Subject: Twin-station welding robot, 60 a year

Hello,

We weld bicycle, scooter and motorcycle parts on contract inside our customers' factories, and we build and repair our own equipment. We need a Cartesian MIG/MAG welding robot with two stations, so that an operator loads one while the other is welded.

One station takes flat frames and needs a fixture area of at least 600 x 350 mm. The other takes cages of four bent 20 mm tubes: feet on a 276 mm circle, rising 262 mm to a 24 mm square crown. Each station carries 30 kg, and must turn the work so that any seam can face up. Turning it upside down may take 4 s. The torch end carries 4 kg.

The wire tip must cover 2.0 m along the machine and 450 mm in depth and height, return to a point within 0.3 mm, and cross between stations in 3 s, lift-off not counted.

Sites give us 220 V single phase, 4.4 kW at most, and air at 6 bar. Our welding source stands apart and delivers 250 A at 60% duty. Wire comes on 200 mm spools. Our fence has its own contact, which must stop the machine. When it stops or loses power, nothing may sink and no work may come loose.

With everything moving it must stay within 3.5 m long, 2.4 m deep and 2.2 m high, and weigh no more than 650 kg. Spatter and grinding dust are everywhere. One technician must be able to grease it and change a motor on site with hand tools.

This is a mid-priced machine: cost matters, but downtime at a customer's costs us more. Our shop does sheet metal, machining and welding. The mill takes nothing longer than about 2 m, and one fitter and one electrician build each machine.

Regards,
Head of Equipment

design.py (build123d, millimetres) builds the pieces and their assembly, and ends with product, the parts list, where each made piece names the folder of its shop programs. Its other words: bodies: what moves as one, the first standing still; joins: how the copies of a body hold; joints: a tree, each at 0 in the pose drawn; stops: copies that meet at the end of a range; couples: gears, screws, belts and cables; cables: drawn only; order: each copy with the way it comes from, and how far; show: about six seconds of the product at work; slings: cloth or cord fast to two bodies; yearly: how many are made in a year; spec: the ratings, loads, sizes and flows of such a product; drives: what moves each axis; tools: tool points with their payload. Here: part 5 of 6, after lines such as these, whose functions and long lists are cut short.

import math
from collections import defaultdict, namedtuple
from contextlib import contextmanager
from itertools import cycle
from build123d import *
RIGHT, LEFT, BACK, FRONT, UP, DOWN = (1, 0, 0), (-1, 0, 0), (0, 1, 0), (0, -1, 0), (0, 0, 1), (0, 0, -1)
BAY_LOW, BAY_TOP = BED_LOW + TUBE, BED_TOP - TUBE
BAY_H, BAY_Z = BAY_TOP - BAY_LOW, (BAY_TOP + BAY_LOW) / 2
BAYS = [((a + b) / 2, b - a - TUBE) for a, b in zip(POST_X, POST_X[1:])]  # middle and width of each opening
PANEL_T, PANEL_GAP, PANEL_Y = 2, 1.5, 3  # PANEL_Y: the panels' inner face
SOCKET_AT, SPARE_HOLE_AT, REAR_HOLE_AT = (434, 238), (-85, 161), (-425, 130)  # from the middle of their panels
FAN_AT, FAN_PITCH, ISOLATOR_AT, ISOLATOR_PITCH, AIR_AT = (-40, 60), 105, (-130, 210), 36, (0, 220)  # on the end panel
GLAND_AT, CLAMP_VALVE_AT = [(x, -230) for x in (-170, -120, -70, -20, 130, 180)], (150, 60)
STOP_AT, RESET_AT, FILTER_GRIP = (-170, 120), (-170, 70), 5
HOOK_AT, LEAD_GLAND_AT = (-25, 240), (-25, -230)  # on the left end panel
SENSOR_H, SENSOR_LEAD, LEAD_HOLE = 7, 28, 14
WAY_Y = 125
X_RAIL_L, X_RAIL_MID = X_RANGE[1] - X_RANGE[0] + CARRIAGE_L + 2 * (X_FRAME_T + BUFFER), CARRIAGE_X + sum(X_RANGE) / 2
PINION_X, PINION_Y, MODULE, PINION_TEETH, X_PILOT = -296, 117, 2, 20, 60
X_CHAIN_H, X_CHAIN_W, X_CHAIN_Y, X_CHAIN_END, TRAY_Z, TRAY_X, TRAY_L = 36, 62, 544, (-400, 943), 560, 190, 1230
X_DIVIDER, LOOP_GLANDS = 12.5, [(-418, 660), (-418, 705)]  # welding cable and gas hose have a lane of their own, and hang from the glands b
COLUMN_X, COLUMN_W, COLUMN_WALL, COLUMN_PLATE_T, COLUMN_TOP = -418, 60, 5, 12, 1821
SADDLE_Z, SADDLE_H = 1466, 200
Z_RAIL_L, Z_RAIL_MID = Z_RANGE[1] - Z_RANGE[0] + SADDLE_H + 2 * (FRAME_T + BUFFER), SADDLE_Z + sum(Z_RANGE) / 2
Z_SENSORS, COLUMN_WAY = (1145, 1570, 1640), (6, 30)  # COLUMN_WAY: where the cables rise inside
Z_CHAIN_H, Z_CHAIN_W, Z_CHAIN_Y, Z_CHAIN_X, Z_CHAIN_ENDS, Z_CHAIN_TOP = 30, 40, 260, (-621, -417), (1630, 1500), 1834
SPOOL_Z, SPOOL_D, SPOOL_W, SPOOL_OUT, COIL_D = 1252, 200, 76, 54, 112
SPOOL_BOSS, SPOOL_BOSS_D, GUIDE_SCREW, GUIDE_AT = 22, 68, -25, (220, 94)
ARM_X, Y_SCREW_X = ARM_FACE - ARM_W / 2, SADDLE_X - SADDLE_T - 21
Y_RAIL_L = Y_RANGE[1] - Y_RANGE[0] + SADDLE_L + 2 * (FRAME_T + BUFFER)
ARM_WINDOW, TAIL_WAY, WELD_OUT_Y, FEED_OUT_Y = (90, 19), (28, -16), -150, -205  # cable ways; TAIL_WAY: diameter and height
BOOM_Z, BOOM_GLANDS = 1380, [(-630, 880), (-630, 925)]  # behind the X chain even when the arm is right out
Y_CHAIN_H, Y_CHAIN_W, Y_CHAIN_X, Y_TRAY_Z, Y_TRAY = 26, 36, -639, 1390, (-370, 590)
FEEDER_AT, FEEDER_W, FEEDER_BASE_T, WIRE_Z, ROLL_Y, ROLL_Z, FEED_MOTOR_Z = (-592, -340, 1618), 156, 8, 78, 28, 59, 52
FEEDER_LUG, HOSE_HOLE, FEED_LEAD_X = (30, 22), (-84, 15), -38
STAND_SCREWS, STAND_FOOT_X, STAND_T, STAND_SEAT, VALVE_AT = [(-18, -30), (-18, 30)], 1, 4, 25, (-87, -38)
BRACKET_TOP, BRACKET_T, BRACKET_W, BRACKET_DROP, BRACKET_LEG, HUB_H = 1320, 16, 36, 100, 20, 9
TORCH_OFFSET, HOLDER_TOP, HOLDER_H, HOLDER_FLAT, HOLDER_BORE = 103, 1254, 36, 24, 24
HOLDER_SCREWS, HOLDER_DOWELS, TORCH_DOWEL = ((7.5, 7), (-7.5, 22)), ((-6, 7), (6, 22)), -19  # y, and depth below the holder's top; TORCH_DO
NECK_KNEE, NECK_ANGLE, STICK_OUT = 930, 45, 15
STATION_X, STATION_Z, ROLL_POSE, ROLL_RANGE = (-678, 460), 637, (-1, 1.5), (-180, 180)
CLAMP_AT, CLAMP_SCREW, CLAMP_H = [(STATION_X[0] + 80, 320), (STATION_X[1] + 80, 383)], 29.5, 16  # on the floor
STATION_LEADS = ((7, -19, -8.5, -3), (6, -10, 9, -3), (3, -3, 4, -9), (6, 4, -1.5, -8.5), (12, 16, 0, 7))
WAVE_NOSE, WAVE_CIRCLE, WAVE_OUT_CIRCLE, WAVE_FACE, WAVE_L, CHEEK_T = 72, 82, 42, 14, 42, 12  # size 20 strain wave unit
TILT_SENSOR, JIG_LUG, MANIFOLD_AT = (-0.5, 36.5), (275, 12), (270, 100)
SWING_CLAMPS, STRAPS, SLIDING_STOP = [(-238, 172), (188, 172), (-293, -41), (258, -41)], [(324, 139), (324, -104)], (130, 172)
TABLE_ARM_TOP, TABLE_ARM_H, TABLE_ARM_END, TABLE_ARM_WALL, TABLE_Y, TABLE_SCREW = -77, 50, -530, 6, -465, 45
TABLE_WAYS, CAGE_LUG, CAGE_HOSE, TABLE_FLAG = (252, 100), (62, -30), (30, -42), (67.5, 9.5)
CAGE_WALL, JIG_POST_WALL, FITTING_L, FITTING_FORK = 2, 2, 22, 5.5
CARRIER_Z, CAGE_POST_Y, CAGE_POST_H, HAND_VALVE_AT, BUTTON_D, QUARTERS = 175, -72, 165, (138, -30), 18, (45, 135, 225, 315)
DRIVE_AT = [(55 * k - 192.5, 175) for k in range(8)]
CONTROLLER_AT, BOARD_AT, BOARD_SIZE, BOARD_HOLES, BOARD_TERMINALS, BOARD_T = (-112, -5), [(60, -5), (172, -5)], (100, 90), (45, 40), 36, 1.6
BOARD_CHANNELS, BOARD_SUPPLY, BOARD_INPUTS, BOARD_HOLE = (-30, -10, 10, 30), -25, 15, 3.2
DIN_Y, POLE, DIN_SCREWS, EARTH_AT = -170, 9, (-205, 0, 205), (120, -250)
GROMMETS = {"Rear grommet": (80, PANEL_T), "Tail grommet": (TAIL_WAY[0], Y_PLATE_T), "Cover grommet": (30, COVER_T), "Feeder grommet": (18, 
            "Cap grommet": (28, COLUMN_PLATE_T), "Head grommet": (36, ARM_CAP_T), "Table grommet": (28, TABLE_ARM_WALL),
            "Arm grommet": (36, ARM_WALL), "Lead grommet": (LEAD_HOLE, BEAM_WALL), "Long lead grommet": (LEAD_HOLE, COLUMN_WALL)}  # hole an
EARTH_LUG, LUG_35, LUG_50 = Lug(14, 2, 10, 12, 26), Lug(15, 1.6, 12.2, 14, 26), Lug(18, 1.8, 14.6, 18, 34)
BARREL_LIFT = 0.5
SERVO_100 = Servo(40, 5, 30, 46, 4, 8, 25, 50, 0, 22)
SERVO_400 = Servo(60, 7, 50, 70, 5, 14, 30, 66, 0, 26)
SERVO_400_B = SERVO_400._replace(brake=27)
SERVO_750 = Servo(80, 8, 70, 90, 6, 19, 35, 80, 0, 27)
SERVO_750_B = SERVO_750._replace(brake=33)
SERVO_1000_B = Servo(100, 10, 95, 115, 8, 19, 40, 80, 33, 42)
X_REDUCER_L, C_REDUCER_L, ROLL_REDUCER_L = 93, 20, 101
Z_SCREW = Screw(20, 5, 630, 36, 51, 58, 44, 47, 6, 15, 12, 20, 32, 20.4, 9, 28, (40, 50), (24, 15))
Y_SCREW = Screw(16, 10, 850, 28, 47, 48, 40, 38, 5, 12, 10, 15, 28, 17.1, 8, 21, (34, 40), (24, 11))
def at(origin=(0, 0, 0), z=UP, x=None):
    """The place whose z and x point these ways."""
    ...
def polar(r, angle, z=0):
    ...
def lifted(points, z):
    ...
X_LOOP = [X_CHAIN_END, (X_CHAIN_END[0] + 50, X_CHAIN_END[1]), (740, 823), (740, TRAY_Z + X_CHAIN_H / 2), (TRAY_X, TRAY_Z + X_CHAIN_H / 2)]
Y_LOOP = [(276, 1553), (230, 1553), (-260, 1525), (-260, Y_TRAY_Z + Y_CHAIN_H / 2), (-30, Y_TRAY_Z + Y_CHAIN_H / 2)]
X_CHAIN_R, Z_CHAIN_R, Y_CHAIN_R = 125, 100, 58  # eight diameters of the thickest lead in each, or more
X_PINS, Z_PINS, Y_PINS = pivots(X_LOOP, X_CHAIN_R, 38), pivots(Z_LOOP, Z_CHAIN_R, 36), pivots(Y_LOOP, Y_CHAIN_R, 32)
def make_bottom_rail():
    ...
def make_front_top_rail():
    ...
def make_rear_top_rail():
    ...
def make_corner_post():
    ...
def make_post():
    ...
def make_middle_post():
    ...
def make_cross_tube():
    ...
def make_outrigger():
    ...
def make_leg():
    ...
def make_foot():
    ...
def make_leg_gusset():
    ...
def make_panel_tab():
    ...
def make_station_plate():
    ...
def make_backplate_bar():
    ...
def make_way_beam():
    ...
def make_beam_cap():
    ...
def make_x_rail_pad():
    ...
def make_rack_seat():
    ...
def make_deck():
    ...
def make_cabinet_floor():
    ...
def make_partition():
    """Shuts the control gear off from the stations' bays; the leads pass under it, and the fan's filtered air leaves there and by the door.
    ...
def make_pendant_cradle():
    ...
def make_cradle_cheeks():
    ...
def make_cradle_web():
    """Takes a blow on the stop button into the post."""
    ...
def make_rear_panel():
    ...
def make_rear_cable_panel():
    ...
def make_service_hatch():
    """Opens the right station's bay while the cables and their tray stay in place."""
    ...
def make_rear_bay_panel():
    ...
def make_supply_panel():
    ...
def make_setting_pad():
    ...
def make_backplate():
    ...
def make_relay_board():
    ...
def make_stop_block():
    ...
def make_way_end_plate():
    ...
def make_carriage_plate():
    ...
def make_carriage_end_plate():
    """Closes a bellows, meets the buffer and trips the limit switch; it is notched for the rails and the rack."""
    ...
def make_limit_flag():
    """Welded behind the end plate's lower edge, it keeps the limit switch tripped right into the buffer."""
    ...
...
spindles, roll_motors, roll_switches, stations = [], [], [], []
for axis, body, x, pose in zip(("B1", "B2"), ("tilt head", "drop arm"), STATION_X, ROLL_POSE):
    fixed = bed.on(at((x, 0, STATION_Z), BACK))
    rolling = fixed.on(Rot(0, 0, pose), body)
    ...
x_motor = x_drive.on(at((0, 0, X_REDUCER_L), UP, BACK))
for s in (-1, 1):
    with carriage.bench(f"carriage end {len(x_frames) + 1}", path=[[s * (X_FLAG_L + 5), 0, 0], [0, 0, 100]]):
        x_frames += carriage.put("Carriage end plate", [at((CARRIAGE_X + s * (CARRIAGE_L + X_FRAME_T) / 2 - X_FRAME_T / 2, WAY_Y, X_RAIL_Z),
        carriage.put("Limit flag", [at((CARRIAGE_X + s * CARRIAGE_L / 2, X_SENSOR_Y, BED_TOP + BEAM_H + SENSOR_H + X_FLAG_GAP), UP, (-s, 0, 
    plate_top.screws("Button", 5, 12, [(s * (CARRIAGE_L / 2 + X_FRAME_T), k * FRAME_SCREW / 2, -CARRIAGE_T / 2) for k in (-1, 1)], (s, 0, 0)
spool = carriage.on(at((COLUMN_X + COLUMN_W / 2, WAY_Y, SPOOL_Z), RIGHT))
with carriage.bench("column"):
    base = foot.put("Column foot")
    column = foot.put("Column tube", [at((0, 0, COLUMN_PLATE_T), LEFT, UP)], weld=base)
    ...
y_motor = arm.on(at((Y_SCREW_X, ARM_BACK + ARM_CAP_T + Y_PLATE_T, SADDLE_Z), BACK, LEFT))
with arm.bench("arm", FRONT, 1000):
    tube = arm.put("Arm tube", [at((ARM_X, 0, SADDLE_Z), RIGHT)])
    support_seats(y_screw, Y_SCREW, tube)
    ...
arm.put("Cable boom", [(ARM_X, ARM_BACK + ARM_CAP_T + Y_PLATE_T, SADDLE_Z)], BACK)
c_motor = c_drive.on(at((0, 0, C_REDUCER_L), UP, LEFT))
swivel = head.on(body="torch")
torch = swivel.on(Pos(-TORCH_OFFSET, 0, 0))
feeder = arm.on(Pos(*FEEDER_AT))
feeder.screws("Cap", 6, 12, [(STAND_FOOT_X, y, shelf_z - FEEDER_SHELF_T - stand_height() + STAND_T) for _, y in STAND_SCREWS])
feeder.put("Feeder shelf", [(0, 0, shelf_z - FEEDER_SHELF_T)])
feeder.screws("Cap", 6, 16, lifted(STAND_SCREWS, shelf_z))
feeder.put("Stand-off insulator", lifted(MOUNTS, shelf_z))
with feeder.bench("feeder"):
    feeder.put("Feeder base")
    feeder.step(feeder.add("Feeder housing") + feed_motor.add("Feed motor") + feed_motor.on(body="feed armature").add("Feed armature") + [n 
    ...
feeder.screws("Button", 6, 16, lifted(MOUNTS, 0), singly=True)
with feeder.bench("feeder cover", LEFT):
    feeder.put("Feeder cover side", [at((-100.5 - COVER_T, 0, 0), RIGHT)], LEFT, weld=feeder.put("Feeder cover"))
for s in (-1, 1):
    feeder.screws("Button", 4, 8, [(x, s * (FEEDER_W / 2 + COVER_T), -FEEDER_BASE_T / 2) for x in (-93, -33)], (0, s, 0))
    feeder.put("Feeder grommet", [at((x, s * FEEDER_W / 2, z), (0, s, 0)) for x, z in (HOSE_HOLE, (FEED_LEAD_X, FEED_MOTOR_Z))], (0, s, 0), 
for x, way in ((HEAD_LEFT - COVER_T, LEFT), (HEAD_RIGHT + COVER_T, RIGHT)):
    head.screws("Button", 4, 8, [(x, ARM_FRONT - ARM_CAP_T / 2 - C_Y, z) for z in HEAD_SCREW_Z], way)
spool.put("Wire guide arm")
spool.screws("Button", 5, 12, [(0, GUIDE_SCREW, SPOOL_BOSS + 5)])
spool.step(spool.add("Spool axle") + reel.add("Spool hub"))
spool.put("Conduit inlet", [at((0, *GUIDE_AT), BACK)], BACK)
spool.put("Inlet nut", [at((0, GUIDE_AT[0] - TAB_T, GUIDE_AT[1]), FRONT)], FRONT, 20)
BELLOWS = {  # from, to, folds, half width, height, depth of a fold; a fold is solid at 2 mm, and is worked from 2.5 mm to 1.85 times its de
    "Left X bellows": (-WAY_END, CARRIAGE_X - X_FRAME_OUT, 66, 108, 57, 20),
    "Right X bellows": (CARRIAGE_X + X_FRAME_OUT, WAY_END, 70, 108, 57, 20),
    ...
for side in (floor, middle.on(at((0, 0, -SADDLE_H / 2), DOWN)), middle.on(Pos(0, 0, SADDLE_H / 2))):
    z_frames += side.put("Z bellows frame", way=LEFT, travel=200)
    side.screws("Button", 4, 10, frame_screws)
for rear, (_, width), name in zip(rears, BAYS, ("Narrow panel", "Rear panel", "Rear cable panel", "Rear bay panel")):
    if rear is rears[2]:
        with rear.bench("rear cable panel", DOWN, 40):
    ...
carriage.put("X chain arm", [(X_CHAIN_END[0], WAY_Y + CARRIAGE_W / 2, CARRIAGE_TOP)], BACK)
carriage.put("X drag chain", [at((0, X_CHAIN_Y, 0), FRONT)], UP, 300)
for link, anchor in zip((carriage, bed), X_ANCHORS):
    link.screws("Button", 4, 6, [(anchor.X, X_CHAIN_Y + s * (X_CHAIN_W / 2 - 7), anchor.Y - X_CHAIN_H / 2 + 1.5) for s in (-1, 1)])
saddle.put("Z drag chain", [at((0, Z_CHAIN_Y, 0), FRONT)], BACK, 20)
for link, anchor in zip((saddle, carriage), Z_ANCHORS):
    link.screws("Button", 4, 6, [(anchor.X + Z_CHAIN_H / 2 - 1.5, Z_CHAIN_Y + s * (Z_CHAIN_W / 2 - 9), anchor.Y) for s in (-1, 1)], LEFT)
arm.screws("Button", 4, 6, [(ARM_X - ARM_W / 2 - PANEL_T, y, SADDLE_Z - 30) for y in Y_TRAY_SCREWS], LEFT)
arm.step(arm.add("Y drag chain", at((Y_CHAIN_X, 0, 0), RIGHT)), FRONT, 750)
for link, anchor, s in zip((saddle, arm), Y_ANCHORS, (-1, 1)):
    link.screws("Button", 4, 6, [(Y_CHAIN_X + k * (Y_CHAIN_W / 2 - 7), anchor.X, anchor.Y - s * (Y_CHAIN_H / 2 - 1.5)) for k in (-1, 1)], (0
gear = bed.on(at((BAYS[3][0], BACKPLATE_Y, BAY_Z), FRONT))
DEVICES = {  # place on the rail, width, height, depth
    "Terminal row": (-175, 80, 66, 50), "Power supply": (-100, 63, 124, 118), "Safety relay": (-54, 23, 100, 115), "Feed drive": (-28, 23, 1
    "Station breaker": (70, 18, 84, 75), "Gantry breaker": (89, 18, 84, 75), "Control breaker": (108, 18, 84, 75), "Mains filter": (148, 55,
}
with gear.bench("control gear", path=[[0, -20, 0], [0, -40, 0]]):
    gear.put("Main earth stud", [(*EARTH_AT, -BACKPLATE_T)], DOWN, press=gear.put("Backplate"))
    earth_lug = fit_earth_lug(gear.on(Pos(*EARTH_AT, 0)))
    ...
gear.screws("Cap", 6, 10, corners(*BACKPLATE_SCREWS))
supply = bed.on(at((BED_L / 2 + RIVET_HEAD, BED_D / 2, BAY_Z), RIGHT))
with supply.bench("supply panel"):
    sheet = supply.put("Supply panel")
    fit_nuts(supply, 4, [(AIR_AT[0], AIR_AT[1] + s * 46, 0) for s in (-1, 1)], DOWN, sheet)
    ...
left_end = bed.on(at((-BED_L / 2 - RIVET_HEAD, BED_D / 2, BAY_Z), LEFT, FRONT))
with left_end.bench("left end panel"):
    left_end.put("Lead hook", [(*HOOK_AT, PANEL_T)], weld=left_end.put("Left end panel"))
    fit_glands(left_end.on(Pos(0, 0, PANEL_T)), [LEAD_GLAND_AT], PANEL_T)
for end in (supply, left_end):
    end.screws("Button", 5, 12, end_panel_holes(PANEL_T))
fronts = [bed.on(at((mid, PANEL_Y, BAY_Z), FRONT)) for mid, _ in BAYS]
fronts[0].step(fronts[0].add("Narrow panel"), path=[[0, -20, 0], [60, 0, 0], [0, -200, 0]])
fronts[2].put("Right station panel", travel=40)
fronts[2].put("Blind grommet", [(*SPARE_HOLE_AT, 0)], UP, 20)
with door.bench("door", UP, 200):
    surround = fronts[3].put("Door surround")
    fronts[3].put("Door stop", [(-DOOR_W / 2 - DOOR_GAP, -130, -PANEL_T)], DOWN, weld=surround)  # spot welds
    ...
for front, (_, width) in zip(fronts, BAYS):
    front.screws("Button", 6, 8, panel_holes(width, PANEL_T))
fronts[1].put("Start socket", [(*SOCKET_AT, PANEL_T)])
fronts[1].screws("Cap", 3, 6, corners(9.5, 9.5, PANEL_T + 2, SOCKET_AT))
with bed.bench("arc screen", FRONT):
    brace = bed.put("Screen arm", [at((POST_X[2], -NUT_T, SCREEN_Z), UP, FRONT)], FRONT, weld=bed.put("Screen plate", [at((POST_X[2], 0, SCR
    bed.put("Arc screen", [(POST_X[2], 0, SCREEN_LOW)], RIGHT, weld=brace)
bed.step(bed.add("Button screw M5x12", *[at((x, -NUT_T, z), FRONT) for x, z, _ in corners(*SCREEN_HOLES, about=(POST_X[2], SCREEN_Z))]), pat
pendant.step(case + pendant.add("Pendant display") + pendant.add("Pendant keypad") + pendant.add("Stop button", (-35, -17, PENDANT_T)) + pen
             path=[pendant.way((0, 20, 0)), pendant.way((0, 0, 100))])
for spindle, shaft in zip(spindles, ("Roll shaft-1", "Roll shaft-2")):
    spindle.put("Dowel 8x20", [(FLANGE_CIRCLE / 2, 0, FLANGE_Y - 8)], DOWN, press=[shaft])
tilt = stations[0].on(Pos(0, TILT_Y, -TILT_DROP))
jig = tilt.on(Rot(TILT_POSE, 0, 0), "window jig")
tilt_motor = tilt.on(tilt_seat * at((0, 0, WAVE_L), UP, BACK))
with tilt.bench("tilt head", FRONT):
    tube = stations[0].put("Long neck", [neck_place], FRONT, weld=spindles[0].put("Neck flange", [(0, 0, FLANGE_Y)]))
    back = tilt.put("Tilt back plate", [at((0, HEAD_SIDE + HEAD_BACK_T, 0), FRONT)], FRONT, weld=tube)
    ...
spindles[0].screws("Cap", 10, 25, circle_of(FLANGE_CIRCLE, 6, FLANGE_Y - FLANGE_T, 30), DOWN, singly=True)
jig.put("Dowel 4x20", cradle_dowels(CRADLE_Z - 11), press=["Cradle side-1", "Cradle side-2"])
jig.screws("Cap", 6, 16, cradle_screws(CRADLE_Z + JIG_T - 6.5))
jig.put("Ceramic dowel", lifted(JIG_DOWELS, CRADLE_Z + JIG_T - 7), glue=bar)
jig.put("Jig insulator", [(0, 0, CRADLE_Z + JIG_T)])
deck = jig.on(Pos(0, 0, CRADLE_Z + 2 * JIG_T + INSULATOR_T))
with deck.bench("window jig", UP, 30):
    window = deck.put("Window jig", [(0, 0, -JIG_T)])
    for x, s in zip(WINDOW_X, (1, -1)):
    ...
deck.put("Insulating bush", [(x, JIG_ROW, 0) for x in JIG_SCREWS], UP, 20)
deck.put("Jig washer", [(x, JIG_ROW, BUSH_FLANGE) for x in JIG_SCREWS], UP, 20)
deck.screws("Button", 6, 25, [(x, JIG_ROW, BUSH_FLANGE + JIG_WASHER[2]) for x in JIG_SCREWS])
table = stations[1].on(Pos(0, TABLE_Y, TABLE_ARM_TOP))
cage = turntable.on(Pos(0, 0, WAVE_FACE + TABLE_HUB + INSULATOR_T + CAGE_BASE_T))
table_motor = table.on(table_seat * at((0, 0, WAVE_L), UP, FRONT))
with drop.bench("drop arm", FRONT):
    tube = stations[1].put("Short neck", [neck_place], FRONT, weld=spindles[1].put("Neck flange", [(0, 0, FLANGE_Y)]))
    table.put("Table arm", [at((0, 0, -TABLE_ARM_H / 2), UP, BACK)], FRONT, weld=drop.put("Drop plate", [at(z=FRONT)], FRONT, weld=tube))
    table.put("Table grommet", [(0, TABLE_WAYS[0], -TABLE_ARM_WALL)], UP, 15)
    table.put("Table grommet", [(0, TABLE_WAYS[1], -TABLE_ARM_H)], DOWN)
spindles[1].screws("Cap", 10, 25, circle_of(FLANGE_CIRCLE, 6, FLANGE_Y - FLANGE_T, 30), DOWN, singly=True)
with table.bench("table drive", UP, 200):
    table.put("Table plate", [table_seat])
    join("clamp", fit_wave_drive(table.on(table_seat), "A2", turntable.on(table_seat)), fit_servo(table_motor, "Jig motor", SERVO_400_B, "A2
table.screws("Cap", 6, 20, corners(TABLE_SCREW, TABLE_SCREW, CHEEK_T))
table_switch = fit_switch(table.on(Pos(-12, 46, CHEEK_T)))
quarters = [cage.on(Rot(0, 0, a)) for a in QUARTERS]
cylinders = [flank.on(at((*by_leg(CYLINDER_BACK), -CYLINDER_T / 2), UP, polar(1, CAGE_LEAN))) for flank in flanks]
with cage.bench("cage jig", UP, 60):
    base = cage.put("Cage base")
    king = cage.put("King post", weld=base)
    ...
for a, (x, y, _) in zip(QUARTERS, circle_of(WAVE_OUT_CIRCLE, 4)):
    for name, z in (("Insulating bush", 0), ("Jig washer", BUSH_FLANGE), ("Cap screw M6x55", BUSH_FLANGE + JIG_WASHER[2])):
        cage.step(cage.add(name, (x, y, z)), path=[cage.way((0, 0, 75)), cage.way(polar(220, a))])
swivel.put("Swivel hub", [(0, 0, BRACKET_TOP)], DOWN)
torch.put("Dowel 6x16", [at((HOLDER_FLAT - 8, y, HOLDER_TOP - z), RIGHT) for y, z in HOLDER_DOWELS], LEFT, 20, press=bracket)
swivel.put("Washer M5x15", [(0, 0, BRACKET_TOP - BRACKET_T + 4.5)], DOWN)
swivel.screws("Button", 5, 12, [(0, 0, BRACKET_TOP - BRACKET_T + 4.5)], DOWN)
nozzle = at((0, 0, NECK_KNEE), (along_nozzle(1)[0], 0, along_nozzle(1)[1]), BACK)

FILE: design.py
with torch.bench("torch", LEFT):
    torch.put("Dowel 4x12", [(TORCH_DOWEL, 0, HOLDER_TOP - HOLDER_H - 5.5)], DOWN, press=torch.put("Torch holder", [(0, 0, HOLDER_TOP)]))
    torch.step(torch.add("Torch body", (0, 0, HOLDER_TOP - HOLDER_H)) + torch.add("Swan neck", (0, 0, NECK_KNEE)) + torch.add("Gas nozzle", nozzle) + torch.add("Contact tip", nozzle), DOWN)
    torch.put("Cable nut", [(0, 0, HOLDER_TOP)])
torch.put("Conical washer M5", [at((HOLDER_FLAT + BRACKET_LEG, y, HOLDER_TOP - z), RIGHT) for y, z in HOLDER_SCREWS], RIGHT, 10)  # they keep the preload as the laminate settles
torch.screws("Cap", 5, 30, [(HOLDER_FLAT + BRACKET_LEG + 1.2, y, HOLDER_TOP - z) for y, z in HOLDER_SCREWS], RIGHT)


# ---------------------------------------------------------------- cables and hoses

CABLES = []
POWER, ENCODER, SWITCH, SIGNAL = (7, "black rubber"), (6, "black rubber"), (3, "grey plastic"), (4, "grey plastic")
CORES, CORE_D = ("brown plastic", "blue plastic"), {4: 4.5, 2.5: 3.6, 1.5: 3}  # live and neutral; H07V-K by its square millimetres
WELD, GAS, EARTH = (14, "black rubber"), (8, "#1e96d2 plastic"), (4, "#7fb83a plastic")
RETURN, AIR = (12, "#b0703c plastic"), (6, "#b8a58c plastic")  # round copper braid of 50 mm2 in a clear silicone sleeve; hose with a spatter-proof jacket


def cable(kind, way):
    """A lead that is laid round these corners, with bends of 3.5 diameters' radius at least."""
    d, finish = kind
    headings = [(b[1] - a[1]).normalized() for a, b in zip(way, way[1:])]
    through = [(*way[0][:2], headings[0])]
    for (body, corner, radius), m, n in zip(way[1:], headings, headings[1:]):
        r, half = max(radius, 3.5 * d), math.radians(m.get_angle(n)) / 2
        middle = [(body, corner + (n - m).normalized() * (r / math.cos(half) - r), (m + n).normalized())] if half > 0.4 else []
        through += [(body, corner - m * (r * math.tan(half)), m), *middle, (body, corner + n * (r * math.tan(half)), n)] if half > 0.02 else [(body, corner, n)]
    lay(d, finish, through + [(*way[-1][:2], headings[-1])])


def hang(kind, way):
    """A free loop, which touches the middle of each side of this polygon but the first and the last."""
    sides = [(a[0], (a[1] + b[1]) / 2, (b[1] - a[1]).normalized()) for a, b in zip(way, way[1:])]
    lay(*kind, [(*way[0][:2], sides[0][2]), *sides[1:-1], (*way[-1][:2], sides[-1][2])])


def lay(d, finish, through):
    CABLES.append({"d": d, "finish": finish, "through": [[body, [round(c, 2) for c in p], [round(c, 4) for c in heading]] for body, p, heading in through]})


def lane(way, across, up):
    """One cable's corners in a bundle that starts toward -x."""
    shift, result = Vector(0, -across, up), []
    headings = [(b[1] - a[1]).normalized() for a, b in zip(way, way[1:])]
    for (body, corner, radius), m, n in zip(way, headings[:1] + headings, headings + headings[-1:]):
        mitre = shift - m * (shift.dot(m + n) / m.dot(m + n))
        result.append((body, corner + mitre, radius and radius - shift.dot(n)))
        shift = mitre - n * mitre.dot(n)
    return result


def jumper(kind, a, b, out):
    """From one terminal of the backplate to another, so far in front of it."""
    cable(kind, gear.via(a, (*a[:2], out), (*b[:2], out), b))


def mains(section, a, b, out):
    """Live from a to b, and neutral between the terminals next to them."""
    for k, finish in enumerate(CORES):
        jumper((CORE_D[section], finish), (a[0] + POLE * k, *a[1:]), (b[0] + POLE * k, *b[1:]), out + 6 * k)


def terminal(device, side, k=0):
    x, wide, high, deep = DEVICES[device]
    return (x + POLE * (k - (wide // POLE - 1) / 2), DIN_Y + side * (high / 2 - 7), deep - 18)


def drive_plug(k, y, x=0):
    return (DRIVE_AT[k][0] + x, DRIVE_AT[k][1] + y, 164)


def controller_pin(side, k):
    return (CONTROLLER_AT[0] - 80 + 9 * k, CONTROLLER_AT[1] + side * 48, 57)


def board_socket(board, side, x):
    return (BOARD_AT[board][0] + x, BOARD_AT[board][1] + side * BOARD_TERMINALS, 22 + BOARD_T)


def relay_output(k):
    return board_socket(k // 4, 1, BOARD_CHANNELS[k % 4])


def to_floor(start, y, x, z):
    """Out of a terminal, leftward, and down to the cabinet's floor."""
    p = gear.point(start)
    return bed.via(p, (p[0], y, p[2]), (x, y, p[2]), (x, y, z))


def from_drive(k, encoder):
    return to_floor(drive_plug(k, (-10, 24)[encoder]), TRUNK_Y + LANE * (7 - k), (900, 890)[encoder], TRUNK_Z + LAYERS[encoder])


def into_plug(motor, s, encoder, out=26):
    p = servo_plugs(s)[encoder]
    return motor.via((p[0] + out, *p[1:]), p)


def into_switch(switch, depth):
    """Up through the hole behind it."""
    return switch.via((-SENSOR_LEAD - 1, 0, -depth), (-SENSOR_LEAD - 1, 0, 4.5), (-8, 0, 4.5))


def into_lug(lug, out, s=EARTH_LUG):
    return lug.via(*[(x, 0, s.barrel / 2 + BARREL_LIFT) for x in (s.length + out, s.length)])


def from_gland(k, depth=60):
    return supply.via((*GLAND_AT[k], 30), (*GLAND_AT[k], -depth))


# The gantry's bundle: along the floor, out at the back, and through the three drag chains
TRUNK_Y, TRUNK_Z, LANE, LAYERS = 87, 156, 7.5, (-5.5, 1, 7)
exit_x, exit_z, low, high = BAYS[2][0] + REAR_HOLE_AT[0], BAY_Z + REAR_HOLE_AT[1], X_PINS[-1].Y, X_CHAIN_END[1]
to_carriage = (bed.via((760, TRUNK_Y, TRUNK_Z), (exit_x, TRUNK_Y, TRUNK_Z), (exit_x, 220, TRUNK_Z), (exit_x, 220, exit_z), (exit_x, X_CHAIN_Y, exit_z), (90, X_CHAIN_Y, exit_z), (160, X_CHAIN_Y, low),
                       *[(x, X_CHAIN_Y, z, X_CHAIN_R) for x, z in X_LOOP[3:1:-1]]) + carriage.via((X_LOOP[1][0], X_CHAIN_Y, high, X_CHAIN_R)))
to_column = to_carriage + carriage.via((-460, X_CHAIN_Y, high), (-460, 450, high), (Z_CHAIN_X[1], 360, high))
riser = (COLUMN_X + COLUMN_WAY[0] - 2 * LANE, WAY_Y + COLUMN_WAY[1])
up_column = to_column + carriage.via((Z_CHAIN_X[1], 248, high), (riser[0], 218, high), (*riser, high), (*riser, Z_SENSORS[0] - 60))
to_arm = (to_column + carriage.via((Z_CHAIN_X[1], Z_CHAIN_Y, high), (Z_CHAIN_X[1], Z_CHAIN_Y, Z_CHAIN_TOP, Z_CHAIN_R))
          + saddle.via((Z_CHAIN_X[0], Z_CHAIN_Y, Z_CHAIN_TOP, Z_CHAIN_R), (Z_CHAIN_X[0], Z_CHAIN_Y, 1590), (Z_CHAIN_X[0], 430, 1625), (Z_CHAIN_X[0], 430, Y_LOOP[0][1]),
                       (Z_CHAIN_X[0], 370, Y_LOOP[0][1]), (Y_CHAIN_X, 310, Y_LOOP[0][1]), (Y_CHAIN_X, *Y_LOOP[1], Y_CHAIN_R))
          + arm.via(*[(Y_CHAIN_X, y, z, Y_CHAIN_R) for y, z in Y_LOOP[2:]]))
window_z = SADDLE_Z + ARM_WINDOW[1]
into_arm = to_arm + arm.via((Y_CHAIN_X, ARM_WINDOW[0], Y_LOOP[-1][1]), (Y_CHAIN_X, ARM_WINDOW[0], window_z), (ARM_X + 10, ARM_WINDOW[0], window_z), (ARM_X + 10, 30, window_z))

for encoder, kind in enumerate((POWER, ENCODER)):
    up = LAYERS[encoder]
    plug = into_plug(x_motor, SERVO_750, encoder, 25 + 7 * encoder)
    cable(kind, from_drive(4, encoder) + lane(to_column, -3 * LANE, up)[:-1] + carriage.via((PINION_X, 330, high - up), (PINION_X, plug[0][1].Y, high - up)) + plug)
    way = lane(up_column, -2 * LANE, up)
    outside = carriage.via((-352, 185, 1880)) if encoder else []
    cable(kind, from_drive(5, encoder) + way + carriage.via((way[-1][1].X, way[-1][1].Y, COLUMN_TOP + 12)) + outside + z_plugs[encoder].via((52 + 12 * encoder, 0, 42), (34, 0, 42)))
    way, plug = lane(to_arm, -LANE, up), into_plug(y_motor, SERVO_400, encoder, 55)
    cable(kind, from_drive(6, encoder) + way + arm.via((way[-1][1].X, plug[0][1].Y, way[-1][1].Z)) + plug)
    way, plug = lane(into_arm, 0, up), into_plug(c_motor, SERVO_100, encoder, 30)
    cable(kind, from_drive(7, encoder) + way + arm.via((way[-1][1].X, -260, window_z), (plug[0][1].X, -400, plug[0][1].Z)) + plug)

# Limit and home switches
for k, switch in enumerate(x_switches[:2]):
    cable(SWITCH, to_floor(controller_pin(1, k), 56 + 4 * k, 960, 150) + into_switch(switch, 690))

cable(SWITCH, to_floor(controller_pin(1, 2), 160, 985, 730) + into_switch(x_switches[2], 110))
for k, switch in enumerate(z_switches):
    across, end = -20.5 + 3.3 * k, into_switch(switch, 25)
    way = lane(up_column, across, LAYERS[2])
    cable(SWITCH, to_floor(controller_pin(1, 3 + k), TRUNK_Y - across, 880, TRUNK_Z + LAYERS[2]) + way + carriage.via((way[-1][1].X, way[-1][1].Y, end[0][1].Z - 40)) + end)
for k, switch in enumerate(y_switches):
    across = -10.5 + 3.5 * k
    way = lane(into_arm, across, LAYERS[2])
    cable(SWITCH, to_floor(controller_pin(1, 6 + k), TRUNK_Y - across, 880, TRUNK_Z + LAYERS[2]) + way[:-2] + arm.via((ARM_X - 8, way[-2][1].Y, way[-2][1].Z)) + into_switch(switch, 18))

# The collision mount's contact, from the torch socket
way = lane(into_arm, LANE, LAYERS[2])
z = way[-1][1].Z
cable(SWITCH, to_floor(controller_pin(1, 9), TRUNK_Y - LANE, 880, TRUNK_Z + LAYERS[2]) + way + arm.via((ARM_X + 9, FEED_OUT_Y - 7, z), (ARM_X + 9, FEED_OUT_Y - 7, 1560))
      + feeder.via((44, 100, -15), (44, -80, -15), (44, -80, WIRE_Z), (12, -80, WIRE_Z)))

# Earth wires to the column and the arm, past the guides
cable(EARTH, to_floor(terminal("Terminal row", 1, 2), TRUNK_Y + 24.5, 880, TRUNK_Z + LAYERS[2]) + lane(up_column, -24.5, LAYERS[2])[:-3]
      + carriage.via((*column_earth.point((0, 0, 5.5))[:2], high + 25)) + column_earth.via((26, 0, 5.5)))
cable(EARTH, to_floor(terminal("Terminal row", 1, 3), TRUNK_Y - 1, 880, TRUNK_Z + LAYERS[2]) + lane(into_arm, 1, LAYERS[2]) + into_lug(arm_earth, 34))

# Feed motor and gas valve
for k, (kind, start, end) in enumerate((((6, "grey plastic"), terminal("Feed drive", 1), (FEED_LEAD_X, 30, FEED_MOTOR_Z)), (SIGNAL, controller_pin(1, 14), (HOSE_HOLE[0], VALVE_AT[1] + 10, 20)))):
    way = lane(into_arm, LANE, LAYERS[k])
    x, z = way[-1][1].X, way[-1][1].Z
    cable(kind, to_floor(start, TRUNK_Y - LANE, 900 - 10 * k, TRUNK_Z + LAYERS[k]) + way + arm.via((x, FEED_OUT_Y, z), (x, FEED_OUT_Y, 1548), (-541 - 7 * k, -195, 1585), (-541 - 7 * k, -195, 1684 - 22 * k))
          + feeder.via((end[0], 125, end[2]), end))

# Welding current, gas, wire and torch cable
for k, (kind, up, side, out, end) in enumerate(((WELD, -1.5, -5, 5, arm.via((-570, WELD_OUT_Y + 5, 1590)) + into_lug(feeder_lug, 110, LUG_35)),
                                                ((9, GAS[1]), 10.5, 7.5, -8, feeder.via((HOSE_HOLE[0], 160, 12), (HOSE_HOLE[0], VALVE_AT[1] + 10, 12))))):
    across, x, z, turn, top = X_DIVIDER + 8.5, ARM_X + side, SADDLE_Z + TAIL_WAY[1], -462 - 13 * k, 1050 + 14 * k
    cable(kind, from_gland(k) + bed.via((1050, TRUNK_Y - across, BAY_Z + GLAND_AT[k][1]), (930, TRUNK_Y - across, TRUNK_Z + up)) + lane(to_column, across, up)[:len(to_carriage)]
          + carriage.via((turn, X_CHAIN_Y + across, high - up), (turn, X_CHAIN_Y + across, top), (*LOOP_GLANDS[k], top), (*LOOP_GLANDS[k], 535, 150))
          + arm.via((*BOOM_GLANDS[k], 535, 150), (*BOOM_GLANDS[k], z), (x, 760, z), (x, WELD_OUT_Y + out, z), (x, WELD_OUT_Y + out, 1548)) + end)
cable(GAS, feeder.via((HOSE_HOLE[0], VALVE_AT[1] - 10, 15), (HOSE_HOLE[0], -112, 15), (-72, -100, 132, 42), (0, -68, 132), (0, -68, WIRE_Z + 24)))
hang((22, "black rubber"), feeder.via((0, -86, WIRE_Z), (-6, -205, WIRE_Z)) + arm.via((-640, -590, 1540)) + swivel.via((-140, 0, 1436), (-126.8, 0, 1377)))
hang((1, "copper"), spool.via((COIL_D / 2 - 1, 14, GUIDE_AT[1]), (0, GUIDE_AT[0] - 10, GUIDE_AT[1])))
hang((6, "black plastic"), spool.via((0, GUIDE_AT[0] + 74, GUIDE_AT[1]), (0, GUIDE_AT[0] + 108, GUIDE_AT[1])) + carriage.via((-226, 135, 1576), (-150, 190, 1470), (-118, 250, 1290), (-180, 300, 1140), (-310, 330, 1085), (-470, 340, 1110), (-470, 340, 1300))
     + saddle.via((-500, 340, 1700), (-546, 240, 1700)) + feeder.via((40, 300, WIRE_Z), (0, 130, WIRE_Z), (0, 62, WIRE_Z)))

# Stations: the jig's motor leads, switch lead, air and welding return pass through the roll shaft and its reducer, and twist over 0.9 m or more
bores, clamp_z = [], BAY_LOW + PANEL_T + CLAMP_H / 2
for k, (x, spindle, (_, y)) in enumerate(zip(STATION_X, spindles, CLAMP_AT)):
    bores.append([bed.via((x + 260, y + off, clamp_z), (x + side, y + off, clamp_z), (x + side, y + off, STATION_Z + up)) + spindle.via((side, -up, -50)) for _, off, side, up in STATION_LEADS])
    for encoder, kind in enumerate((POWER, ENCODER)):
        plug = into_plug(roll_motors[k], SERVO_750_B, encoder, 416 - 8 * k)
        cable(kind, from_drive(k, encoder) + bed.via((800, plug[0][1].Y, plug[0][1].Z)) + plug)
    cable(SWITCH, to_floor(controller_pin(1, 10 + k), 250 + 4 * k, 870, 150) + bed.via((x + 125, 250 + 4 * k, 150), (x + 125, 167, 600)) + roll_switches[k].via((-22, 0, 4.5), (-8, 0, 4.5)))
for encoder, kind in enumerate((POWER, ENCODER)):
    p, side = servo_plugs(SERVO_400_B)[encoder], 8 * encoder - 4
    cable(kind, from_drive(2, encoder) + bed.via((820, 301 + 9 * encoder, clamp_z)) + bores[0][encoder] + tilt.via((3 * side, 62, 22)) + tilt_motor.via((p[0] - 6, -22, p[2]), (p[0] - 6, encoder - 8, p[2])))
    cable(kind, from_drive(3, encoder) + bores[1][encoder] + table.via((2 * side, TABLE_WAYS[0], -TABLE_ARM_TOP - 3), (side, TABLE_WAYS[0], -25), (side, TABLE_WAYS[1], -25), (side, TABLE_WAYS[1], -WAVE_L - p[2])) + table_motor.via(p))
cable(SWITCH, to_floor(controller_pin(1, 12), 242, 860, 153) + bed.via((800, 317, clamp_z)) + bores[0][2] + tilt.via((4, 42, -6), (60, 42, -12), (70, 46, 34)) + into_switch(tilt_switch, 40))
cable(SWITCH, to_floor(controller_pin(1, 13), 246, 865, 153) + bores[1][2] + table.via((4, 272, 68), (-28, 272, 3), (-38, 80, 3)) + table_switch.via((-24, 0, 4.5), (-8, 0, 4.5)))
cable(RETURN, from_gland(5) + bed.via((1000, 430, clamp_z), (250, 430, clamp_z)) + bores[0][4] + tilt.via((0, 40, 19), (68, 40, 19), (100, -3.5, 1)) + jig.via((175, -2, 3), (JIG_LUG[0], -66, -37)) + into_lug(jig_lug, 44, LUG_50))
cable(RETURN, from_gland(4) + bed.via((1000, 380, clamp_z)) + bores[1][4] + table.via((0, 240, 84), (40, 231, 7), (50, 140, 11), (-62, 145, 25), (-62, 58, 36)) + into_lug(cage_lug, 66, LUG_50))  # the bight pays out as the table turns

# Air: regulator, solenoid valve and the four swing clamps; regulator, hand valve and the four cylinders
cable(AIR, supply.via((AIR_AT[0], AIR_AT[1] - 3, PANEL_T), (AIR_AT[0], AIR_AT[1] - 3, -24), (CLAMP_VALVE_AT[0], 140, -11), (CLAMP_VALVE_AT[0], CLAMP_VALVE_AT[1] + 10, -11)))
cable(AIR, supply.via((CLAMP_VALVE_AT[0], CLAMP_VALVE_AT[1] - 10, -11), (CLAMP_VALVE_AT[0], -100, -11)) + bed.via((1400, 400, 153), (1250, 360, 153), (900, 360, 153), (800, 324, clamp_z)) + bores[0][3]
      + tilt.via((-1.5, 38, 3.5), (62, 38, 0), (92, 5.5, -4)) + jig.via((175, 1, -6.5)) + deck.via((MANIFOLD_AT[0] - 15, 20, -45), (MANIFOLD_AT[0], 60, -28), (MANIFOLD_AT[0], MANIFOLD_AT[1] - 12, -28)))
for (x, y), port, way in zip(SWING_CLAMPS, (90, 130, 50, -45), ([(270, 190)], [(250, 124), (250, 172)], [(284, 118), (284, 196), (-293, 196)], [(288, 82), (288, 50), (258, 20)])):
    out = Vector(MANIFOLD_AT) + Vector(polar(12, port))
    cable((4, "black plastic"), deck.via((out.X, out.Y, -26), *lifted(way, -26), (x, y, -26), (x, y, 0)))
valve_x = HAND_VALVE_AT[0] - 13
cable(AIR, supply.via((AIR_AT[0], AIR_AT[1] + 3, PANEL_T), (AIR_AT[0], AIR_AT[1] + 3, -36), (110, AIR_AT[1] + 3, -36)) + bed.via((1420, 360, 153), (900, 368, 153)) + bores[1][3] + table.via((-1.5, 262, 68.5), (-18, 262, 5), (-18, 150, 5), (15, 120, 5), (15, 75, 10), (-70, 70, 22))  # with a bight like the return's
      + cage.via((-62, -62, -25), (0, -70, -25), (*CAGE_HOSE, -25), (*CAGE_HOSE, 40), (66, -40, 40), (100, HAND_VALVE_AT[1] - 7, 10), (valve_x, HAND_VALVE_AT[1] - 7, 10)))
for k, (x, y, _) in enumerate(cylinder_ports()):  # one line clamps, the other releases
    port, lane_y = y - FITTING_L, HAND_VALVE_AT[1] + 7 + 8 * k
    cable(AIR, cage.via((valve_x, lane_y, 10), (70, lane_y, 10), (16 + 6 * k, lane_y - 5, 45), (14 + 7 * k, 2, 115 - 8 * k)) + cylinders[0].via((x, port - 35, FITTING_FORK), (x, port, FITTING_FORK)))
    for quarter, a, b in zip(quarters, cylinders, cylinders[1:]):
        inlet = 0 if b is cylinders[-1] else FITTING_FORK
        cable(AIR, a.via((x, port, -FITTING_FORK), (x, port - 30, -FITTING_FORK)) + quarter.via(polar(40, 45, 118 - 14 * k)) + b.via((x, port - 30, inlet), (x, port, inlet)))

# Mains and earth
cable((13, "black rubber"), from_gland(2, 60) + supply.via((ISOLATOR_AT[0], 60, -45), (ISOLATOR_AT[0], ISOLATOR_AT[1] - 26, -45)))
cable(EARTH, supply.via((ISOLATOR_AT[0] + 15, ISOLATOR_AT[1] - 26, -35), (ISOLATOR_AT[0] + 15, -20, -35), (40, -150, -50)) + into_lug(earth_lug, 60))
for k, lug, slack in ((2, frame_earth, []), (3, door_earth, bed.via((1340, 90, 200))), (4, panel_earth, bed.via((1400, 190, 235)))):
    start = terminal("Terminal row", -1, k)
    cable(EARTH, gear.via(start, (*start[:2], 80 + 15 * k)) + slack + into_lug(lug, 40))
for k, finish in enumerate(CORES):
    breaker, x = terminal("Circuit breaker", 1, 1 + k), ISOLATOR_AT[0] - 20 + 7 * k
    cable((CORE_D[4], finish), supply.via((x, ISOLATOR_AT[1] - 26, -50), (x, 60, -50)) + gear.via((*breaker[:2], 150), breaker))
mains(4, terminal("Circuit breaker", -1, 1), terminal("Mains filter", -1), 85)
mains(4, terminal("Mains filter", 1, 4), terminal("Contactor", 1, 2), 114)
mains(4, terminal("Mains filter", 1, 2), terminal("Control breaker", 1), 85)
mains(1.5, terminal("Control breaker", -1), terminal("Power supply", -1, 4), 150)
for first, name in ((0, "Station breaker"), (4, "Gantry breaker")):
    mains(4, terminal("Contactor", -1, 1), terminal(name, -1), 100 + 3 * first)
    mains(2.5, terminal(name, 1), drive_plug(first, -62, -POLE / 2), 205 + 3 * first)
    for k in range(first, first + 3):
        mains(2.5, drive_plug(k, -42, -POLE / 2), drive_plug(k + 1, -62, -POLE / 2), 180)
jumper(SIGNAL, controller_pin(1, 17), drive_plug(0, 46), 182)
jumper(SIGNAL, terminal("Safety relay", 1, 1), drive_plug(0, 73, -4), 250)  # both channels of safe torque off, from drive to drive
for k in range(7):
    jumper((5, "grey plastic"), drive_plug(k, 60), drive_plug(k + 1, 48), 184)
    jumper(SIGNAL, drive_plug(k, 73, 4), drive_plug(k + 1, 73, -4), 182)

# 24 V, stop circuit, relay boards and brakes
jumper(SIGNAL, terminal("Power supply", 1), terminal("Terminal row", 1, 6), 116)
jumper(SIGNAL, terminal("Terminal row", 1, 0), controller_pin(-1, 0), 75)
jumper(SIGNAL, terminal("Terminal row", -1, 6), terminal("Safety relay", -1), 126)
jumper(SIGNAL, terminal("Safety relay", -1, 1), terminal("Contactor", -1), 118)
jumper(SIGNAL, terminal("Contactor", -1, 4), terminal("Feed drive", -1), 132)
jumper(SIGNAL, controller_pin(-1, 16), terminal("Feed drive", 1, 1), 135)
for board in range(2):
    jumper(SIGNAL, terminal("Safety relay", 1, board), board_socket(board, -1, BOARD_SUPPLY), 118 + 8 * board)
    jumper((5, "grey plastic"), controller_pin(-1, 15 - board), board_socket(board, -1, BOARD_INPUTS), 78 + 8 * board)
for k, braked in enumerate((0, 1, 2, 3, 5)):
    jumper(SWITCH, relay_output(k), drive_plug(braked, -20), 176)
arc = terminal("Arc relay", -1)
jumper(SWITCH, relay_output(5), terminal("Arc relay", 1, 1), 106)
jumper(SIGNAL, controller_pin(-1, 18), terminal("Arc relay", 1), 112)
cable((9, "grey plastic"), from_gland(3, 45) + gear.via((arc[0], -285, 100), (*arc[:2], 100), arc))  # to the welding source: the relay's contact, the set voltage, and "arc burning"
for side, button in ((1, STOP_AT), (-1, RESET_AT)):
    end = terminal("Safety relay", side)
    cable(SIGNAL, supply.via((*button, PANEL_T - 12), (*button, -70)) + gear.via((*end[:2], 255), end))
jumper(SIGNAL, controller_pin(-1, 4), terminal("Safety relay", 1, 0), 142)  # both channels of the stop button, looped through from the pendant's socket
for k, kind in enumerate(((2, "red plastic"), (2, "black plastic"))):
    fan, side, coil, relay = terminal("Terminal row", -1, k), 5 * k - 2.5, (CLAMP_VALVE_AT[0] + 30 - 60 * k, CLAMP_VALVE_AT[1]), relay_output(6 + k)
    cable(kind, supply.via((FAN_AT[0] + side, FAN_AT[1] - 60, -12), (FAN_AT[0] + side, -170, -12)) + gear.via((200, fan[1] - 10, 165 - side), (*fan[:2], 165 - side), fan))
    cable(SWITCH, supply.via((*coil, -20), (*coil, side - 38), (30, coil[1], side - 38)) + gear.via((*relay[:2], 50 - side), relay))
turns = [(HOOK_AT[0] + x, HOOK_AT[1] + y, 42 - 10 * k - 2.5 * j, 90) for k in range(4) for j, (x, y) in enumerate(((-100, 7), (100, 7), (100, -410), (-100, -410)))]
cable((9, "black rubber"), to_floor(controller_pin(-1, 3), 232, 940, 153) + bed.via((860, 275, 153), (-1300, 275, 153))
      + left_end.via((*LEAD_GLAND_AT, -70), (*LEAD_GLAND_AT, 64), (HOOK_AT[0] - 100, -120, 48, 90), *turns[:-3], (190, HOOK_AT[1] + 7, 16)) + pendant.via((-55, -90, -50), (-55, -90, 0)))
cable((5, "grey plastic"), to_floor(controller_pin(-1, 6), 224, 930, 153) + bed.via((850, 264, 153), (BAYS[1][0] + SOCKET_AT[0], 264, 153)) + fronts[1].via((*SOCKET_AT, -60), (*SOCKET_AT, -12)))


def copies(name, piece):
    return [place * piece for place in PLACES[name]]


if __name__ == "__main__":
    assembly = Compound(children=[
        *copies("Bottom rail", make_bottom_rail()),  # Bottom rail
        *copies("Corner post", make_corner_post()),  # Corner post
        *copies("Post", make_post()),  # Post
        *copies("Middle post", make_middle_post()),  # Middle post
        *copies("Front top rail", make_front_top_rail()),  # Front top rail
        *copies("Cross tube", make_cross_tube()),  # Cross tube
        *copies("Cabinet floor", make_cabinet_floor()),  # Cabinet floor
        *copies("Partition", make_partition()),  # Partition
        *copies("Clinch nut M4", make_clinch_nut(4)),  # Clinch nut M4
        *copies("Rear top rail", make_rear_top_rail()),  # Rear top rail
        *copies("Station plate", make_station_plate()),  # Station plate
        *copies("Outrigger", make_outrigger()),  # Outrigger
        *copies("Leg", make_leg()),  # Leg
        *copies("Foot", make_foot()),  # Foot
        *copies("Leg gusset", make_leg_gusset()),  # Leg gusset
        *copies("Panel tab", make_panel_tab()),  # Panel tab
        *copies("Backplate bar", make_backplate_bar()),  # Backplate bar
        *copies("Way beam", make_way_beam()),  # Way beam
        *copies("Beam cap", make_beam_cap()),  # Beam cap
        *copies("Rack seat", make_rack_seat()),  # Rack seat
        *copies("X rail pad", make_x_rail_pad()),  # X rail pad
        *copies("Deck", make_deck()),  # Deck
        *copies("Pendant cradle", make_pendant_cradle()),  # Pendant cradle
        *copies("Cradle cheeks", make_cradle_cheeks()),  # Cradle cheeks
        *copies("Cradle web", make_cradle_web()),  # Cradle web
        *copies("Setting pad", make_setting_pad()),  # Setting pad
        *copies("Earth stud", make_earth_stud()),  # Earth stud
        *copies("Earth nut", make_hex_nut(6, 10, 5.2)),  # Earth nut
        *copies("Earth lug", make_cable_lug(EARTH_LUG)),  # Earth lug
        *copies("Earth lock washer", make_plain_ring(6.4, 11, 0.7)),  # Earth lock washer
        *copies("Rivet nut", make_rivet_nut()),  # Rivet nut
        *copies("X rail", make_rail(X_RAIL_L)),  # X rail
        *copies("X guide block", make_guide_block()),  # X guide block
        *copies("Stop block", make_stop_block()),  # Stop block
        *copies("Buffer", make_buffer()),  # Buffer
        *copies("Rack", make_rack()),  # Rack
        *copies("Lead grommet", make_grommet(*GROMMETS["Lead grommet"])),  # Lead grommet
        *copies("Proximity switch", make_proximity_switch()),  # Proximity switch
        *copies("Roll home switch", make_proximity_switch()),  # Roll home switch
        *copies("Cable clamp", make_cable_clamp()),  # Cable clamp
        *copies("Edge trim", make_edge_trim()),  # Edge trim
        *copies("Spindle housing", make_spindle_housing()),  # Spindle housing
        *copies("Taper cup", make_taper_cup()),  # Taper cup
        *copies("Taper cone", make_taper_cone()),  # Taper cone
        *copies("Shaft seal", make_shaft_seal()),  # Shaft seal
        *copies("Roll shaft", make_roll_shaft()),  # Roll shaft
        *copies("Grease ring", make_grease_ring()),  # Grease ring
        *copies("Spindle lock nut", make_lock_nut(50, 70, 61, 13.5)),  # Spindle lock nut
        *copies("Reducer pillar", make_reducer_pillar()),  # Reducer pillar
        *copies("Reducer plate", make_reducer_plate()),  # Reducer plate
        *copies("Roll reducer input", make_reducer_input(36, 56.1, 94.9, SERVO_750_B, ROLL_REDUCER_L)),  # Roll reducer input
        *copies("Roll reducer case", make_roll_reducer_case()),  # Roll reducer case
        *copies("Roll reducer output", make_roll_reducer_output()),  # Roll reducer output
        *copies("Shrink disc", make_shrink_disc()),  # Shrink disc
        *copies("Roll motor stator", make_servo_stator(SERVO_750_B)),  # Roll motor stator
        *copies("Roll motor brake", make_servo_brake(SERVO_750_B)),  # Roll motor brake
        *copies("Roll motor encoder", make_servo_encoder(SERVO_750_B)),  # Roll motor encoder
        *copies("Roll motor rotor", make_servo_rotor(SERVO_750_B)),  # Roll motor rotor
        *copies("Carriage plate", make_carriage_plate()),  # Carriage plate
        *copies("X reducer input", make_reducer_input(32, 52.1, 85.9, SERVO_750, X_REDUCER_L)),  # X reducer input
        *copies("X reducer case", make_x_reducer_case()),  # X reducer case
        *copies("X reducer output", make_x_reducer_output()),  # X reducer output
        *copies("Pinion", make_pinion()),  # Pinion

        *copies("X motor stator", make_servo_stator(SERVO_750)),  # X motor stator
        *copies("X motor encoder", make_servo_encoder(SERVO_750)),  # X motor encoder
        *copies("X motor rotor", make_servo_rotor(SERVO_750)),  # X motor rotor
        *copies("Carriage end plate", make_carriage_end_plate()),  # Carriage end plate
        *copies("Limit flag", make_limit_flag()),  # Limit flag
        *copies("Column foot", make_column_foot()),  # Column foot
        *copies("Column tube", make_column_tube()),  # Column tube
        *copies("Column gusset", make_column_gusset()),  # Column gusset
        *copies("Column cap", make_column_cap()),  # Column cap
        *copies("Support seat", make_support_seat()),  # Support seat
        *copies("Z rail pad", make_z_rail_pad()),  # Z rail pad
        *copies("Spool boss", make_spool_boss()),  # Spool boss
        *copies("Chain lug", make_chain_lug()),  # Chain lug
        *copies("Z rail", make_rail(Z_RAIL_L)),  # Z rail
        *copies("Z guide block", make_guide_block()),  # Z guide block
        *copies("Column grommet", make_grommet(*GROMMETS["Column grommet"])),  # Column grommet
        *copies("Cap grommet", make_grommet(*GROMMETS["Cap grommet"])),  # Cap grommet
        *copies("Long lead grommet", make_grommet(*GROMMETS["Long lead grommet"])),  # Long lead grommet
        *copies("Z ball screw", make_ball_screw(Z_SCREW)),  # Z ball screw
        *copies("Z ball nut", make_ball_nut(Z_SCREW)),  # Z ball nut
        *copies("Z nut housing", make_z_nut_housing()),  # Z nut housing
        *copies("Z screw support", make_z_screw_support()),  # Z screw support
        *copies("Z thrust bearing inner ring", make_plain_ring(Z_SCREW.journal, Z_SCREW.ring, Z_SCREW.width)),  # Z thrust bearing inner ring
        *copies("Z thrust bearing outer ring", make_plain_ring(Z_SCREW.ring + 0.2, Z_SCREW.seat, Z_SCREW.width)),  # Z thrust bearing outer ring
        *copies("Z tail bearing inner ring", make_plain_ring(Z_SCREW.journal, Z_SCREW.ring, Z_SCREW.width)),  # Z tail bearing inner ring
        *copies("Z tail bearing outer ring", make_plain_ring(Z_SCREW.ring + 0.2, Z_SCREW.seat, Z_SCREW.width)),  # Z tail bearing outer ring
        *copies("Z circlip", make_circlip(Z_SCREW)),  # Z circlip
        *copies("Z lock nut", make_lock_nut(15, 24, 20, 8.6)),  # Z lock nut
        *copies("Z bearing cap", make_z_bearing_cap()),  # Z bearing cap
        *copies("Z coupling", make_coupling(Z_SCREW, SERVO_1000_B)),  # Z coupling
        *copies("Z motor stator", make_servo_stator(SERVO_1000_B)),  # Z motor stator
        *copies("Z motor brake", make_servo_brake(SERVO_1000_B)),  # Z motor brake
        *copies("Z motor encoder", make_servo_encoder(SERVO_1000_B)),  # Z motor encoder
        *copies("Z motor rotor", make_servo_rotor(SERVO_1000_B)),  # Z motor rotor
        *copies("Elbow plug", make_elbow_plug()),  # Elbow plug
        *copies("Saddle", make_saddle()),  # Saddle
        *copies("Y guide block", make_guide_block()),  # Y guide block
        *copies("Y ball screw", make_ball_screw(Y_SCREW)),  # Y ball screw
        *copies("Y ball nut", make_ball_nut(Y_SCREW)),  # Y ball nut
        *copies("Y nut housing", make_y_nut_housing()),  # Y nut housing
        *copies("Y screw support", make_y_screw_support()),  # Y screw support
        *copies("Y thrust bearing inner ring", make_plain_ring(Y_SCREW.journal, Y_SCREW.ring, Y_SCREW.width)),  # Y thrust bearing inner ring
        *copies("Y thrust bearing outer ring", make_plain_ring(Y_SCREW.ring + 0.2, Y_SCREW.seat, Y_SCREW.width)),  # Y thrust bearing outer ring
        *copies("Y tail bearing inner ring", make_plain_ring(Y_SCREW.journal, Y_SCREW.ring, Y_SCREW.width)),  # Y tail bearing inner ring
        *copies("Y tail bearing outer ring", make_plain_ring(Y_SCREW.ring + 0.2, Y_SCREW.seat, Y_SCREW.width)),  # Y tail bearing outer ring
        *copies("Y circlip", make_circlip(Y_SCREW)),  # Y circlip
        *copies("Y lock nut", make_lock_nut(12, 21, 17, 7.6)),  # Y lock nut
        *copies("Y bearing cap", make_y_bearing_cap()),  # Y bearing cap
        *copies("Y coupling", make_coupling(Y_SCREW, SERVO_400)),  # Y coupling
        *copies("Arm tube", make_arm_tube()),  # Arm tube
        *copies("Y rail pad", make_y_rail_pad()),  # Y rail pad
        *copies("Tail cap", make_tail_cap()),  # Tail cap
        *copies("Stand seat", make_stand_seat()),  # Stand seat
        *copies("Head plate", make_head_plate()),  # Head plate
        *copies("Head shelf", make_head_shelf()),  # Head shelf
        *copies("Y rail", make_rail(Y_RAIL_L)),  # Y rail
        *copies("Arm grommet", make_grommet(*GROMMETS["Arm grommet"])),  # Arm grommet
        *copies("Head grommet", make_grommet(*GROMMETS["Head grommet"])),  # Head grommet
        *copies("Y motor plate", make_y_motor_plate()),  # Y motor plate
        *copies("Tail grommet", make_grommet(*GROMMETS["Tail grommet"])),  # Tail grommet
        *copies("Cable boom", make_cable_boom()),  # Cable boom
        *copies("Y motor stator", make_servo_stator(SERVO_400)),  # Y motor stator
        *copies("Y motor encoder", make_servo_encoder(SERVO_400)),  # Y motor encoder
        *copies("Y motor rotor", make_servo_rotor(SERVO_400)),  # Y motor rotor
        *copies("C reducer input", make_reducer_input(16, -8.9, 13.9, SERVO_100, C_REDUCER_L)),  # C reducer input
        *copies("C reducer case", make_c_reducer_case()),  # C reducer case
        *copies("C reducer output", make_c_reducer_output()),  # C reducer output
        *copies("Port cover", make_port_cover()),  # Port cover
        *copies("C motor stator", make_servo_stator(SERVO_100)),  # C motor stator
        *copies("C motor encoder", make_servo_encoder(SERVO_100)),  # C motor encoder
        *copies("C motor rotor", make_servo_rotor(SERVO_100)),  # C motor rotor
        *copies("Feeder stand", make_feeder_stand()),  # Feeder stand
        *copies("Clinch nut M6", make_clinch_nut(6)),  # Clinch nut M6
        *copies("Feeder shelf", make_feeder_shelf()),  # Feeder shelf
        *copies("Stand-off insulator", make_stand_off_insulator()),  # Stand-off insulator
        *copies("Feeder base", make_feeder_base()),  # Feeder base
        *copies("Feeder housing", make_feeder_housing()),  # Feeder housing
        *copies("Feed motor", make_feed_motor()),  # Feed motor
        *copies("Feed armature", make_feed_armature()),  # Feed armature
        *copies("Feed roll", make_feed_roll()),  # Feed roll
        *copies("Tension knob", make_tension_knob()),  # Tension knob
        *copies("Torch socket", make_torch_socket()),  # Torch socket
        *copies("Gas valve", make_solenoid_valve()),  # Gas valve
        *copies("Feeder lug", make_cable_lug(LUG_35)),  # Feeder lug
        *copies("Cable lug", make_cable_lug(LUG_50)),  # Cable lug
        *copies("Feeder cover", make_feeder_cover()),  # Feeder cover
        *copies("Feeder cover side", make_feeder_cover_side()),  # Feeder cover side
        *copies("Feeder grommet", make_grommet(*GROMMETS["Feeder grommet"])),  # Feeder grommet
        *copies("Head cover", make_head_cover()),  # Head cover
        *copies("Head lid", make_head_lid()),  # Head lid
        *copies("Carriage skirt", make_carriage_skirt()),  # Carriage skirt
        *copies("Rear skirt", make_rear_skirt()),  # Rear skirt
        *copies("Motor cover front", make_motor_cover_front()),  # Motor cover front
        *copies("Motor cover side", make_motor_cover_side()),  # Motor cover side
        *copies("Motor cover back", make_motor_cover_back()),  # Motor cover back
        *copies("Motor cover lid", make_motor_cover_lid()),  # Motor cover lid
        *copies("Cover grommet", make_grommet(*GROMMETS["Cover grommet"])),  # Cover grommet
        *copies("Wire guide arm", make_wire_guide_arm()),  # Wire guide arm
        *copies("Spool axle", make_spool_axle()),  # Spool axle
        *copies("Spool hub", make_spool_hub()),  # Spool hub
        *copies("Reel", make_reel()),  # Reel
        *copies("Wire coil", make_wire_coil()),  # Wire coil
        *copies("Spool nut", make_spool_nut()),  # Spool nut
        *copies("Conduit inlet", make_conduit_inlet()),  # Conduit inlet
        *copies("Inlet nut", make_hex_nut(8, 13, 4)),  # Inlet nut
        *copies("Way end plate", make_way_end_plate()),  # Way end plate
        *copies("Standoff M4x10", make_standoff(4)),  # Standoff M4x10
        *copies("Z bellows frame", make_z_bellows_frame()),  # Z bellows frame
        *copies("Y bellows frame", make_y_bellows_frame()),  # Y bellows frame
        *copies("Saddle cover", make_saddle_cover()),  # Saddle cover
        *copies("Left X bellows", make_bellows(*BELLOWS["Left X bellows"])),  # Left X bellows
        *copies("Right X bellows", make_bellows(*BELLOWS["Right X bellows"])),  # Right X bellows
        *copies("Lower Z bellows", make_bellows(*BELLOWS["Lower Z bellows"])),  # Lower Z bellows
        *copies("Upper Z bellows", make_bellows(*BELLOWS["Upper Z bellows"])),  # Upper Z bellows
        *copies("Front Y bellows", make_bellows(*BELLOWS["Front Y bellows"])),  # Front Y bellows
        *copies("Rear Y bellows", make_bellows(*BELLOWS["Rear Y bellows"])),  # Rear Y bellows
        *copies("Rear panel", make_rear_panel()),  # Rear panel
        *copies("Rear cable panel", make_rear_cable_panel()),  # Rear cable panel
        *copies("Rear bay panel", make_rear_bay_panel()),  # Rear bay panel
        *copies("Rear grommet", make_grommet(*GROMMETS["Rear grommet"])),  # Rear grommet
        *copies("Service hatch", make_service_hatch()),  # Service hatch
        *copies("X chain tray", make_x_chain_tray()),  # X chain tray
        *copies("X chain arm", make_x_chain_arm()),  # X chain arm
        *copies("X drag chain", make_drag_chain(X_PINS, X_CHAIN_H, X_CHAIN_W, ((-1, 7), (1, 7)), X_DIVIDER)),  # X drag chain
        *copies("Chain bridge", make_chain_bridge()),  # Chain bridge
        *copies("Chain post", make_chain_post()),  # Chain post
        *copies("Z drag chain", make_drag_chain(Z_PINS, Z_CHAIN_H, Z_CHAIN_W, ((-1, 9), (1, 9)))),  # Z drag chain
        *copies("Y chain tray", make_y_chain_tray()),  # Y chain tray
        *copies("Y drag chain", make_drag_chain(Y_PINS, Y_CHAIN_H, Y_CHAIN_W, ((-1, 7), (-1, 7)))),  # Y drag chain
        *copies("Backplate", make_backplate()),  # Backplate
        *copies("Main earth stud", make_main_earth_stud()),  # Main earth stud
        *copies("Servo drive", make_servo_drive()),  # Servo drive
        *copies("Motion controller", make_motion_controller()),  # Motion controller
        *copies("Standoff M3x10", make_standoff(3)),  # Standoff M3x10
        *copies("Relay board", make_relay_board()),  # Relay board
        *copies("Mounting rail", make_mounting_rail()),  # Mounting rail
        *copies("Terminal row", make_rail_device(*DEVICES["Terminal row"][1:])),  # Terminal row
        *copies("Power supply", make_rail_device(*DEVICES["Power supply"][1:])),  # Power supply
        *copies("Safety relay", make_rail_device(*DEVICES["Safety relay"][1:])),  # Safety relay
        *copies("Feed drive", make_rail_device(*DEVICES["Feed drive"][1:])),  # Feed drive
        *copies("Contactor", make_rail_device(*DEVICES["Contactor"][1:])),  # Contactor
        *copies("Arc relay", make_rail_device(*DEVICES["Arc relay"][1:])),  # Arc relay
        *copies("Station breaker", make_rail_device(*DEVICES["Station breaker"][1:])),  # Station breaker
        *copies("Gantry breaker", make_rail_device(*DEVICES["Gantry breaker"][1:])),  # Gantry breaker
        *copies("Control breaker", make_rail_device(*DEVICES["Control breaker"][1:])),  # Control breaker
        *copies("Mains filter", make_rail_device(*DEVICES["Mains filter"][1:])),  # Mains filter
        *copies("Circuit breaker", make_rail_device(*DEVICES["Circuit breaker"][1:])),  # Circuit breaker
        *copies("Supply panel", make_supply_panel()),  # Supply panel
        *copies("Fan", make_fan()),  # Fan
        *copies("Filter guard", make_filter_guard()),  # Filter guard
        *copies("Fan nut", make_fan_nut()),  # Fan nut
        *copies("Isolator", make_isolator()),  # Isolator
        *copies("Isolator handle", make_isolator_handle()),  # Isolator handle
        *copies("Air regulator", make_air_regulator()),  # Air regulator
        *copies("Clamp valve", make_clamp_valve()),  # Clamp valve
        *copies("Cable gland", make_cable_gland()),  # Cable gland
        *copies("Gland nut", make_hex_nut(25, 32, 5)),  # Gland nut
        *copies("Panel stop button", make_stop_button()),  # Panel stop button
        *copies("Reset button", make_reset_button()),  # Reset button
        *copies("Panel nut M16", make_hex_nut(16, 19, 4)),  # Panel nut M16
